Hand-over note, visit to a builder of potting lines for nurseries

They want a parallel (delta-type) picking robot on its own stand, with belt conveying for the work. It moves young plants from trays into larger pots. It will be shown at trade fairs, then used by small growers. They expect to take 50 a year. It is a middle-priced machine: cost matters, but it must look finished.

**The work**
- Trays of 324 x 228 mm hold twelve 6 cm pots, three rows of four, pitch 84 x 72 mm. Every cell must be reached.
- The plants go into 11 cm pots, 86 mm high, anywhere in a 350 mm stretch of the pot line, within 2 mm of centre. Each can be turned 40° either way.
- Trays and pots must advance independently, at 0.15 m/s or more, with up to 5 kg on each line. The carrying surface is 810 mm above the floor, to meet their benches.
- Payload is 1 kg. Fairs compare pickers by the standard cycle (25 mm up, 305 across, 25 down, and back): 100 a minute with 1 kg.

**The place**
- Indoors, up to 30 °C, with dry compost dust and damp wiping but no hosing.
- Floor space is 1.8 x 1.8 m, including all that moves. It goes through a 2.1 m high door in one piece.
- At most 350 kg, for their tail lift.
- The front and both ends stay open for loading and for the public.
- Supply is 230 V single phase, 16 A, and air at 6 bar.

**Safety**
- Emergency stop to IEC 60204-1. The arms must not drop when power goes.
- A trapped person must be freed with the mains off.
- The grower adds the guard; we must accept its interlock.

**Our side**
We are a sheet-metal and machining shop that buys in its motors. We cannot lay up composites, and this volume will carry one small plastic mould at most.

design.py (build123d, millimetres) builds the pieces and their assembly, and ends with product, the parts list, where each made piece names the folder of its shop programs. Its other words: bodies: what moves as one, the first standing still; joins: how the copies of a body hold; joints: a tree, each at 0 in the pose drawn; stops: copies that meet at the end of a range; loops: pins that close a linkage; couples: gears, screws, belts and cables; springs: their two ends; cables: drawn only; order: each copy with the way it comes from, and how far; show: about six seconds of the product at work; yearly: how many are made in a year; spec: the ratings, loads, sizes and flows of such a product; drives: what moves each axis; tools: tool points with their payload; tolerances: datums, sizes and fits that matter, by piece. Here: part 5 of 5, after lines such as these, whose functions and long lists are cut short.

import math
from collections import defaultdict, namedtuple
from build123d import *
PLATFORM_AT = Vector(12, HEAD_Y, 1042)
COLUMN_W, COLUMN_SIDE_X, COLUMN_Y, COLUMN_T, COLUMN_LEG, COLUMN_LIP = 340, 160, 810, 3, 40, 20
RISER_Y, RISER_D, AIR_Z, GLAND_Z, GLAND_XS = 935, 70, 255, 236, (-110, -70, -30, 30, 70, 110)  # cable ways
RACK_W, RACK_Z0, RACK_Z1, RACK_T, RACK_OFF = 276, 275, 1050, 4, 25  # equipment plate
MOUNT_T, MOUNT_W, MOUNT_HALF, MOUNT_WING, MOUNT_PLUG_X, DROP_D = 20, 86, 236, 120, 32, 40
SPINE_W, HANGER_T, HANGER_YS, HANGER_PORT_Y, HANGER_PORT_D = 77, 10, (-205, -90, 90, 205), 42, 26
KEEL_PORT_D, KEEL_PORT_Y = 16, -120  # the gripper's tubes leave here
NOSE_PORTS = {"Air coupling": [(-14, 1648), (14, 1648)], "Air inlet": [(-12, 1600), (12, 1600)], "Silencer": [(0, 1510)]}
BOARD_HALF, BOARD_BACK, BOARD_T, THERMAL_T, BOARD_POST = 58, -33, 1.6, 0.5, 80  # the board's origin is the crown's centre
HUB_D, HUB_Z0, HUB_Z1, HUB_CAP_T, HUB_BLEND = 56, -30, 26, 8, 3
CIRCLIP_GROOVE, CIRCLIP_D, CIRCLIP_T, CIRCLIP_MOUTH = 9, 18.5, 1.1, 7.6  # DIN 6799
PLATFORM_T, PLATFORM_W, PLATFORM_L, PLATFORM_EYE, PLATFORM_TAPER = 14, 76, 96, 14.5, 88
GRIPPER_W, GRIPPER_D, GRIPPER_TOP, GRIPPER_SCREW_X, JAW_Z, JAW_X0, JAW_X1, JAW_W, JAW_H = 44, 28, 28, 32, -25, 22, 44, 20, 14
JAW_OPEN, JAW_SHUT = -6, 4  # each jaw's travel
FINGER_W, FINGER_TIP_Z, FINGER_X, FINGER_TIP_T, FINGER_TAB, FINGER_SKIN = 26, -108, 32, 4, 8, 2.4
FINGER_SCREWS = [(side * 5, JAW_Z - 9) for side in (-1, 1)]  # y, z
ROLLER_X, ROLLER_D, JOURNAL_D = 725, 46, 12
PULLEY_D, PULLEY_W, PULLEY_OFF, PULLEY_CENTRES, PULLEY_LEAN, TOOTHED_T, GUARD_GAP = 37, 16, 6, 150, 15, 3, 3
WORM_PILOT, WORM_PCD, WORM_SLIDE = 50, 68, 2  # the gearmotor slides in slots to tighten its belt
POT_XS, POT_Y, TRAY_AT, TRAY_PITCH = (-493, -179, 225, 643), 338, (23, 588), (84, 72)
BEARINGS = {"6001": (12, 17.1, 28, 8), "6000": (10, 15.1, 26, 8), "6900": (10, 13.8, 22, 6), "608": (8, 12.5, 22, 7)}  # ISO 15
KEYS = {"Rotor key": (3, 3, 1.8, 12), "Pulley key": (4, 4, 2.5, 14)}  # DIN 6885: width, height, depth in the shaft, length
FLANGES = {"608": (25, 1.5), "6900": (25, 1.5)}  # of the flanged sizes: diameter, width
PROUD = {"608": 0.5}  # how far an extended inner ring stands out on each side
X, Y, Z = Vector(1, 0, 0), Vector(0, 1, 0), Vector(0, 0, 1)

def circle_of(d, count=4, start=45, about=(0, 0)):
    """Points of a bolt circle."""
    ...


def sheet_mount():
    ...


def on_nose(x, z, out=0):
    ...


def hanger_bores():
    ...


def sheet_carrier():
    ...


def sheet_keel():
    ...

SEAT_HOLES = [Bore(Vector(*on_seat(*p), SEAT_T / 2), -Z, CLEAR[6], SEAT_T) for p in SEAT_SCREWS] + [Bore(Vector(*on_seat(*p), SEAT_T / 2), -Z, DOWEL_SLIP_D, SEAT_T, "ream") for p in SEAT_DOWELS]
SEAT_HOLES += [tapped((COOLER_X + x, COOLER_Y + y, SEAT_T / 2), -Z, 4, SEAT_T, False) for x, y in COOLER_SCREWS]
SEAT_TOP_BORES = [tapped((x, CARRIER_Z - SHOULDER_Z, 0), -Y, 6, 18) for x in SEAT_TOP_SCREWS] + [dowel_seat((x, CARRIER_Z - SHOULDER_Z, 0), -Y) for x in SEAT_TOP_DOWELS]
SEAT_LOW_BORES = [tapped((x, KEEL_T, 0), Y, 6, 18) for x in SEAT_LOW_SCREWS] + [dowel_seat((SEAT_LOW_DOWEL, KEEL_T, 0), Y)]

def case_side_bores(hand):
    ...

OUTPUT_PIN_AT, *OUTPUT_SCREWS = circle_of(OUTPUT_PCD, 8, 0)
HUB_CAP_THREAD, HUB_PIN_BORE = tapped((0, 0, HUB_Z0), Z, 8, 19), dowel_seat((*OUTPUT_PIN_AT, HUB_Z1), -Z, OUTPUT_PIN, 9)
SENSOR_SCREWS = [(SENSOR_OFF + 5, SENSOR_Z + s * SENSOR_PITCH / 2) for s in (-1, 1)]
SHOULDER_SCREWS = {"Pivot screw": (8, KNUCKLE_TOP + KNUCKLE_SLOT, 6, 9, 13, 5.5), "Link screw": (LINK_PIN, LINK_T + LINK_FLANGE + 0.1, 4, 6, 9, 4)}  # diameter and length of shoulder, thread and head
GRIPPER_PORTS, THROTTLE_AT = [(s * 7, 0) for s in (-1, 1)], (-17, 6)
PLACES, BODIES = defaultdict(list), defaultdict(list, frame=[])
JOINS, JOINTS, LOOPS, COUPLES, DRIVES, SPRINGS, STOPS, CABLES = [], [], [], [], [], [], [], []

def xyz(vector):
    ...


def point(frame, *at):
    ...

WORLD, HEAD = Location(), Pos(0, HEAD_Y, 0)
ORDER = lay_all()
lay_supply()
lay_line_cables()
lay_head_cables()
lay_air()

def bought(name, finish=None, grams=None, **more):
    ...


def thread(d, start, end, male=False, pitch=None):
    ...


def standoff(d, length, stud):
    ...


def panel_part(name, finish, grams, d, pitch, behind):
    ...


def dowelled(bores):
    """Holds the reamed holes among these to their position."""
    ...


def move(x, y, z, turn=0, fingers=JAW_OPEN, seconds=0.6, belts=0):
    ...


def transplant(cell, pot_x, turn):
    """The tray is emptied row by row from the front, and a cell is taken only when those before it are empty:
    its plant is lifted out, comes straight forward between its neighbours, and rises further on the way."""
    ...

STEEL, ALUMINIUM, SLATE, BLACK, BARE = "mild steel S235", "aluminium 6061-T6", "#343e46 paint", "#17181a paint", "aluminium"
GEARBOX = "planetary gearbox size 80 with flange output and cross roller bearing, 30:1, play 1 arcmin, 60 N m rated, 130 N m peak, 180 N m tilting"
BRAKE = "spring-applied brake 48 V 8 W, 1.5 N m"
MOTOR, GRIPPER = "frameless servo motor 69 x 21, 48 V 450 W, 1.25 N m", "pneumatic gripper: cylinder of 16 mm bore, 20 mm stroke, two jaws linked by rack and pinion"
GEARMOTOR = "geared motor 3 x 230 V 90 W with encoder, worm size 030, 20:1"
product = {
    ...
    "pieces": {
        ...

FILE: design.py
        **{f"Bearing {size} {part}": bought(f"sealed flanged ball bearing F{size}-2RS, {bore} x {d} x {width}" + ", with extended inner ring" * (size in PROUD), "steel", material="steel")
           if size in FLANGES else bought(f"BEARING {size}") for size, (bore, _, d, width) in BEARINGS.items() for part in ("inner", "outer")},
        **{name: bought(f"parallel key DIN 6885 A {w} x {h} x {length}", "steel", material="steel") for name, (w, h, _, length) in KEYS.items()},
        "Lock nut M10": bought("ISO7040 M10"), "Nut M12": bought("ISO4032 M12"), "Nut M6": bought("ISO4032 M6"), "Nut M5": bought("ISO4032 M5"), "Set screw": bought("ISO4026 M4x10"),
        "Thin nut M8": bought("ISO4035 M8x1"), "Thin nut M12": bought("ISO4035 M12x1"),
        "Thin nut M16": bought("ISO4035 M16x1.5"), "Dowel 6x16": bought("ISO2338 6x16"), "Dowel 5x16": bought("ISO2338 5x16"), "Dowel 4x12": bought("ISO2338 4x12"), "Circlip": bought(f"DIN6799 {CIRCLIP_GROOVE}"),
        "Dowel 4x40": bought("ISO2338 4x40", "blackened steel"), "Dowel 5x40": bought("ISO2338 5x40"), "Brass screw M5x8": bought("ISO7380 M5x8", "brass"),
        "Encoder magnet": bought("MAGNET 6x3"), "Gland M16": bought("GLAND M16"), "Clinch nut": bought("CLINCH M5"),
        "Ring nut M22": bought("ring nut M22 x 1", "black plastic", 3, threads=[thread(22, (0, 0, 0), (0, 0, 6), pitch=1)]),
        "Slot nut": bought("slot nut M6 for 8 mm slots, toothed to earth the profile", "zinc steel", material="steel", threads=[thread(6, (0, 0, -1), (0, 0, -8.5))]),
        "Levelling foot": bought("levelling foot M12 x 75, 60 across", "zinc steel", 190, threads=[thread(12, (0, 0, 24), (0, 0, 100), True)]),
        "Weld standoff": bought("weld standoff M6 x 25", "steel", material="steel", threads=[thread(6, (0, 0, RACK_OFF), (0, 0, RACK_OFF - 11))]),
        "Earth stud": bought("earth weld stud M6 x 16", "copper", material="steel", threads=[thread(6, (0, 0, 2), (0, 0, 16), True)]),
        "Earth lug": bought("earth ring lug M6", "tin", material="copper"), "Lock washer": bought("serrated lock washer DIN 6798 M6", "zinc steel", material="steel"),
        "Standoff M4x80": standoff(4, BOARD_POST, 8), "Standoff M5x35": standoff(5, 35, 9),
        "Elbow shim": bought("shim ring 10 x 12 x 0.5", "steel", material="steel"),  # chosen at assembly, to leave no end play
        "Elbow spacer": bought("spacer ring 10 x 12 x 10", "steel", material="steel"),
        "Wave washer": bought("wave spring washer for a 26 mm bearing, 2 mm high when free", "blackened steel", material="spring steel"),
        "Pivot spring": bought("disc spring washer DIN 2093 C 16, 0.9 mm high when free", "blackened steel", material="spring steel"),
        "Pin bush": bought("polymer plain bush 4 x 5.5 x 6", "#d8c85a plastic", material="acetal"), "Link bush": bought("flanged polymer plain bush 5 x 7 x 5", "dark grey plastic", material="acetal"),
        **{f"Cable bush {d}": bought(f"ribbed push-in cable bush for a {d} mm hole", "black plastic", material="PA6") for d in (DROP_D, HANGER_PORT_D, KEEL_PORT_D)},
        "Roof seal": bought("split cable seal IP54 for a 70 mm hole and four cables", "black rubber", material="rubber EPDM"),
        "Drive grommet": bought("slide-in grommet for an 11 mm cable", "black rubber", material="rubber EPDM"),
        "Thermal pad": bought("insulating thermal pad 0.5 mm, 3 W/mK, cut to shape", "grey rubber", material="silicone"),
        "Boom grommet": bought("grommet for an 11 mm hole", "black rubber", material="rubber"),
        "Ball stud": bought("ball stud M6 with a hardened 12 mm ball", "stainless steel", material="steel", threads=[thread(6, (0, 0, 0), (0, 0, -10), True)]),
        **{name: bought(f"shoulder screw {d} x {length:.0f}, M{size}", "steel", material="steel", threads=[thread(size, (0, 0, -length), (0, 0, -length - reach), True)])
           for name, (d, length, size, reach, _, _) in SHOULDER_SCREWS.items()},
        "Cable tie": bought("cable tie 4 x 100", "black plastic", material="PA6"), "Lead tie": bought("cable tie 4.5 x 80", "white plastic", material="PA6"),
        "Rod": bought("carbon fibre tube 12 x 10, cut to length", "#141416 plastic", 26, material="carbon fibre"),
        "Stator": bought(MOTOR, "copper", 290), "Rotor": bought(MOTOR, "steel", 130),
        "Brake body": bought(BRAKE, "blackened steel", 240), "Brake disc": bought(BRAKE, "steel", 30),
        "Encoder": bought("absolute multi-turn kit encoder 36 mm, 5 V, BiSS-C, 17 bits a turn, with a self-powered turn counter", "steel", 60),
        "Gearbox case": bought(GEARBOX, "steel", 1100), "Gearbox input": bought(GEARBOX, "steel", 40),
        "Gearbox output": bought(GEARBOX, "steel", 760, threads=[thread(6, (*p, HUB_Z1), (*p, HUB_Z1 + 13)) for p in OUTPUT_SCREWS]),
        "Gripper case": bought(GRIPPER, BLACK, 130, threads=[*(thread(4, (s * GRIPPER_SCREW_X, 0, -PLATFORM_T / 2), (s * GRIPPER_SCREW_X, 0, -PLATFORM_T / 2 - 7.5)) for s in (-1, 1)),
                                                             *(thread(5, (*p, GRIPPER_TOP), (*p, GRIPPER_TOP - 6)) for p in GRIPPER_PORTS)]),
        "Gripper jaw": bought(GRIPPER, "steel", 40, threads=[thread(4, (JAW_X1, *p), (JAW_X1 - 10, *p)) for p in FINGER_SCREWS]),
        "Gripper fitting": panel_part("push-in fitting M5 for 4 mm tube", "nickel", 4, 5, 0.8, 4),
        "Air coupling": panel_part("bulkhead push-in fitting M12 for 6 mm tube", "#7fa6c9 plastic", 18, 12, 1, 14),
        "Air inlet": panel_part("nickel-plated bulkhead push-in fitting M12 for 6 mm tube", "nickel", 16, 12, 1, 14), "Silencer": panel_part("bulkhead exhaust silencer M8", "brass", 8, 8, 1, 12),
        "Network socket": panel_part("panel socket M12 for Ethernet, with its plug", "black plastic", 45, 16, 1.5, 14),
        "Guard socket": panel_part("panel socket M12, 8 poles, for a guard's two interlock channels, with its plug", "black plastic", 45, 16, 1.5, 14),
        "Reset button": panel_part("push button 22 mm, 24 V, one make contact", "blue plastic", 40, 22, 1, 40),
        "Release button": panel_part("shrouded push button 22 mm, 48 V 2 A, one make and one break contact", "white plastic", 50, 22, 1, 40),
        "Stop fuses": bought("fuse holder, two poles, with two 2 A fuses 10 x 38 that break 20 kA DC", "grey plastic", 130),
        "Release supply": bought("buffered power supply 24 V to 48 V 50 W, with a 0.8 Ah NiMH battery and a 2 A fuse", "aluminium", 900),
        "Mains monitor": bought("mains monitor relay 230 V, with two contacts that open within 0.05 s when the mains fail", "grey plastic", 80),
        "Buffer": bought("capacitor buffer 24 V, 5 A for 0.5 s", "aluminium", 400),
        "Filter mat": bought("polyester filter mat 224 x 120 x 10 with hook tape", "white plastic", 6),
        "Cooler": bought("aluminium heat sink 50 x 50 x 75, 0.35 K/W, with guarded fan 24 V 2 W", "black anodised", 190),
        "Stop button": panel_part("emergency stop button 22 mm, 24 V, IP65, two break contacts", "red plastic", 70, 22, 1, 40),
        "Isolator": panel_part("isolator switch 230 V 20 A, two poles", "black plastic", 90, 22, 1, 40),
        "Drive supply": bought("servo power supply 230 V to 48 V 3000 W, 6500 W peak, with fan, 100 mF and a 200 W brake chopper", "aluminium", 5200), "Logic supply": bought("power supply 230 V to 24 V 100 W", "aluminium", 340),
        "Controller": bought("motion controller 24 V 15 W with CAN, Ethernet and I/O", "dark grey paint", 900), "Safety relay": bought("two-channel safety relay 24 V 2 W, with reset, feedback loop, an instant signal contact and five safe contacts delayed 0.3 s", "yellow plastic", 190),
        "Contactor": bought("contactor 230 V 18 A with mirror contact, coil 24 V", "grey plastic", 320), "Mains filter": bought("mains filter 230 V 16 A", "zinc steel", 250),
        "Breaker": bought("circuit breaker 230 V 16 A with 30 mA residual current trip, two poles", "white plastic", 230), "Mains terminals": bought("terminal block with earth stud, 230 V 20 A", "grey plastic", 120),
        "Valve": bought("5/2 solenoid valve 24 V 1 W", "aluminium", 90), "Bus terminals": bought("distribution block 48 V 80 A with four keyed 40 A sockets on 30 A fuses, 24 V with a 2 A fuse, two stop lines, the release line and CAN", "grey plastic", 220),
        "Inverter": bought("frequency inverter 230 V 370 W with encoder input and CAN, IP54", "#dedbd0 plastic", 1400), "Sensor": bought("photoelectric sensor 24 V", "#c9cdd0 plastic", 20, threads=[thread(3, (*p, 0), (*p, -7)) for p in SENSOR_SCREWS]),
        "Gearmotor case": bought(GEARMOTOR, "#66727d paint", 4200, threads=[thread(6, (*p, 0), (*p, -11)) for p in circle_of(WORM_PCD)]), "Gearmotor shaft": bought(GEARMOTOR, "steel", 300),
        "Pulley": bought("toothed pulley 5M, 24 teeth, 12 bore", "aluminium", 45, threads=[thread(4, (-PULLEY_D / 2, 0, PULLEY_W / 2), (-JOURNAL_D / 2, 0, PULLEY_W / 2))]),
        "Toothed belt": bought("toothed belt 5M 420 x 15", "black rubber", 25, material="rubber"),
        "Conveyor belt": bought("endless conveyor belt 3036 x 300 x 2", "#0a96dc plastic", 2000, material="rubber"),  # PVC on polyester fabric, stretched 0.3 percent by the jacks
        "Pot": bought("flower pot 11 cm", "#8d9cb5 plastic", 45, prop=True), "Soil": bought("potting soil", "#2a2420 plastic", 200, prop=True),
        "Tray": bought("plant tray, 12 cells", "#8b929e plastic", 80, prop=True),
        "Plant pot": bought("plant pot 6 cm with soil", "white plastic", 50, prop=True), "Plant": bought("succulent", "#56705a plastic", 20, prop=True),
        "Dust cover bag": bought("dust cover in its bag", "#1d7d6e plastic", 600, prop=True),
    },
    "bodies": BODIES,
    "joins": JOINS,
    "tolerances": {"Mount plate": dowelled(sheet_mount().bores), "Hanger": dowelled(hanger_bores()), "Carrier": dowelled(sheet_carrier().bores), "Keel": dowelled(sheet_keel().bores),
                   "Drive seat": dowelled(SEAT_HOLES + SEAT_TOP_BORES + SEAT_LOW_BORES), "Gear case left": dowelled(case_side_bores(1)), "Gear case right": dowelled(case_side_bores(-1)),
                   "Arm hub": dowelled([HUB_PIN_BORE])},
    # Elbows, rods, pivots and links only follow the shoulders, and have no stops, so they are listed without a range:
    # the controller holds them within its limits, the platform within its fence, and every rod 20 mm off the column
    "joints": JOINTS,
    "loops": LOOPS,
    "couples": COUPLES,
    "stops": STOPS,
    "springs": SPRINGS,
    "drives": DRIVES,
    "tools": [{"on": "Platform-1", "at": xyz(PLATFORM_AT + Z * FINGER_TIP_Z), "payload_kg": 1}],
    # Mains, 230 V 16 A: cord, terminals, isolator, breaker, filter; from there to the logic supply, and through two contactors in series to drives and belts.
    # Earth: from the terminals to studs on column, door and deck; from the deck to each trestle, whose clips and toothed nuts bond the rails;
    #   and in the grey cables to the inverters and their motors.
    # 48 V 62 A, 135 A peak: drive supply, 14 mm cable (2 x 10 mm2), a 30 A fuse for each drive, an 11 mm cable (2 x 4 mm2 and seven thin cores) to its board.
    #   The four drives take 44 A at their rating and 134 A at their peak. Each board feeds its motor (9 A rated, 28 A peak, 3 x 2.5 mm2)
    #   and its brake (0.17 A, 2.5 mm lead); the supply's capacitors and chopper take what braking gives back.
    # 24 V 4 A: logic supply with its buffer, controller, safety relay, release supply. The violet cable takes 24 V, CAN, the two stop lines and the release line
    #   from the terminals at the controller to the head, and the drives' cables to the boards. Each cooler's fan (0.1 A) has a 3 mm lead from the head's block.
    # Stop lines, 48 V: 0.35 m of 10 mm2 from the drive supply to two 2 A fuses, then the safety relay's contacts and 0.5 mm2 cores. A takes 0.8 A, B 3 mA.
    # Encoders: a multi-turn encoder on each rotor knows its arm's angle at power-on (4 mm lead to the board); the winding's thermistor has a 2 mm lead.
    # Belts: each has its own inverter, with a thick grey cable for power and a thin one for CAN. One more takes three phases (0.5 A) to its geared motor
    #   and brings back the encoder's count, so the controller indexes each belt and follows the work from that belt's sensor.
    # Controller: both sensors' leads come in, the valve's lead goes out, and the network passes through the socket in the column's side.
    # Stop: three buttons, the guard's socket and the mains monitor, fed from the breaker, lie in both channels of the safety relay, which starts again only on the reset button and with both contactors
    #   seen open. It is a stop of category 1 (IEC 60204-1): the relay's instant contact tells the controller, which brings arms and belts to rest along their
    #   paths in 0.2 s. After 0.3 s, whatever the controller has done, the relay drops the contactors and the valve, whose spring keeps the fingers shut, and opens both
    #   48 V stop lines: A feeds each board's gate drivers and brake, B enables them. So torque ends and the brakes close on arms that stand, whatever charge the supply holds.
    # Brake release, 48 V 0.7 A: the release supply, on its battery if the mains fail, feeds the release line through its 2 A fuse while the button is held.
    #   On each board that line feeds the brake through a diode and closes a second switch, so the arms move by hand with both stop lines open and no software.
    #   The button's break contact lies in the safety relay's loop: the drives can't be armed while it is pressed or stuck.
    # Air, 6 bar: coupling in the column, blue hose to the nose, valve, two 4 mm tubes down the front right rod to the gripper; the nose's other ports, but for the silencer, are spare.
    "cables": CABLES,
    "order": ORDER,
    "show": [*transplant(2, POT_XS[2], 20), *transplant(1, POT_XS[1], -20), move(*PLATFORM_AT, fingers=JAW_SHUT, seconds=0.7, belts=720)],
    "spec": {"grams": 270000, "volts": 230, "watts": 2700,
             "flows": [{"of": "air", "bar": 6, "in": [0, COLUMN_Y - 8, AIR_Z], "out": point(HEAD, *on_nose(*NOSE_PORTS["Silencer"][0], 6)), "bore": 2.5}]},
}
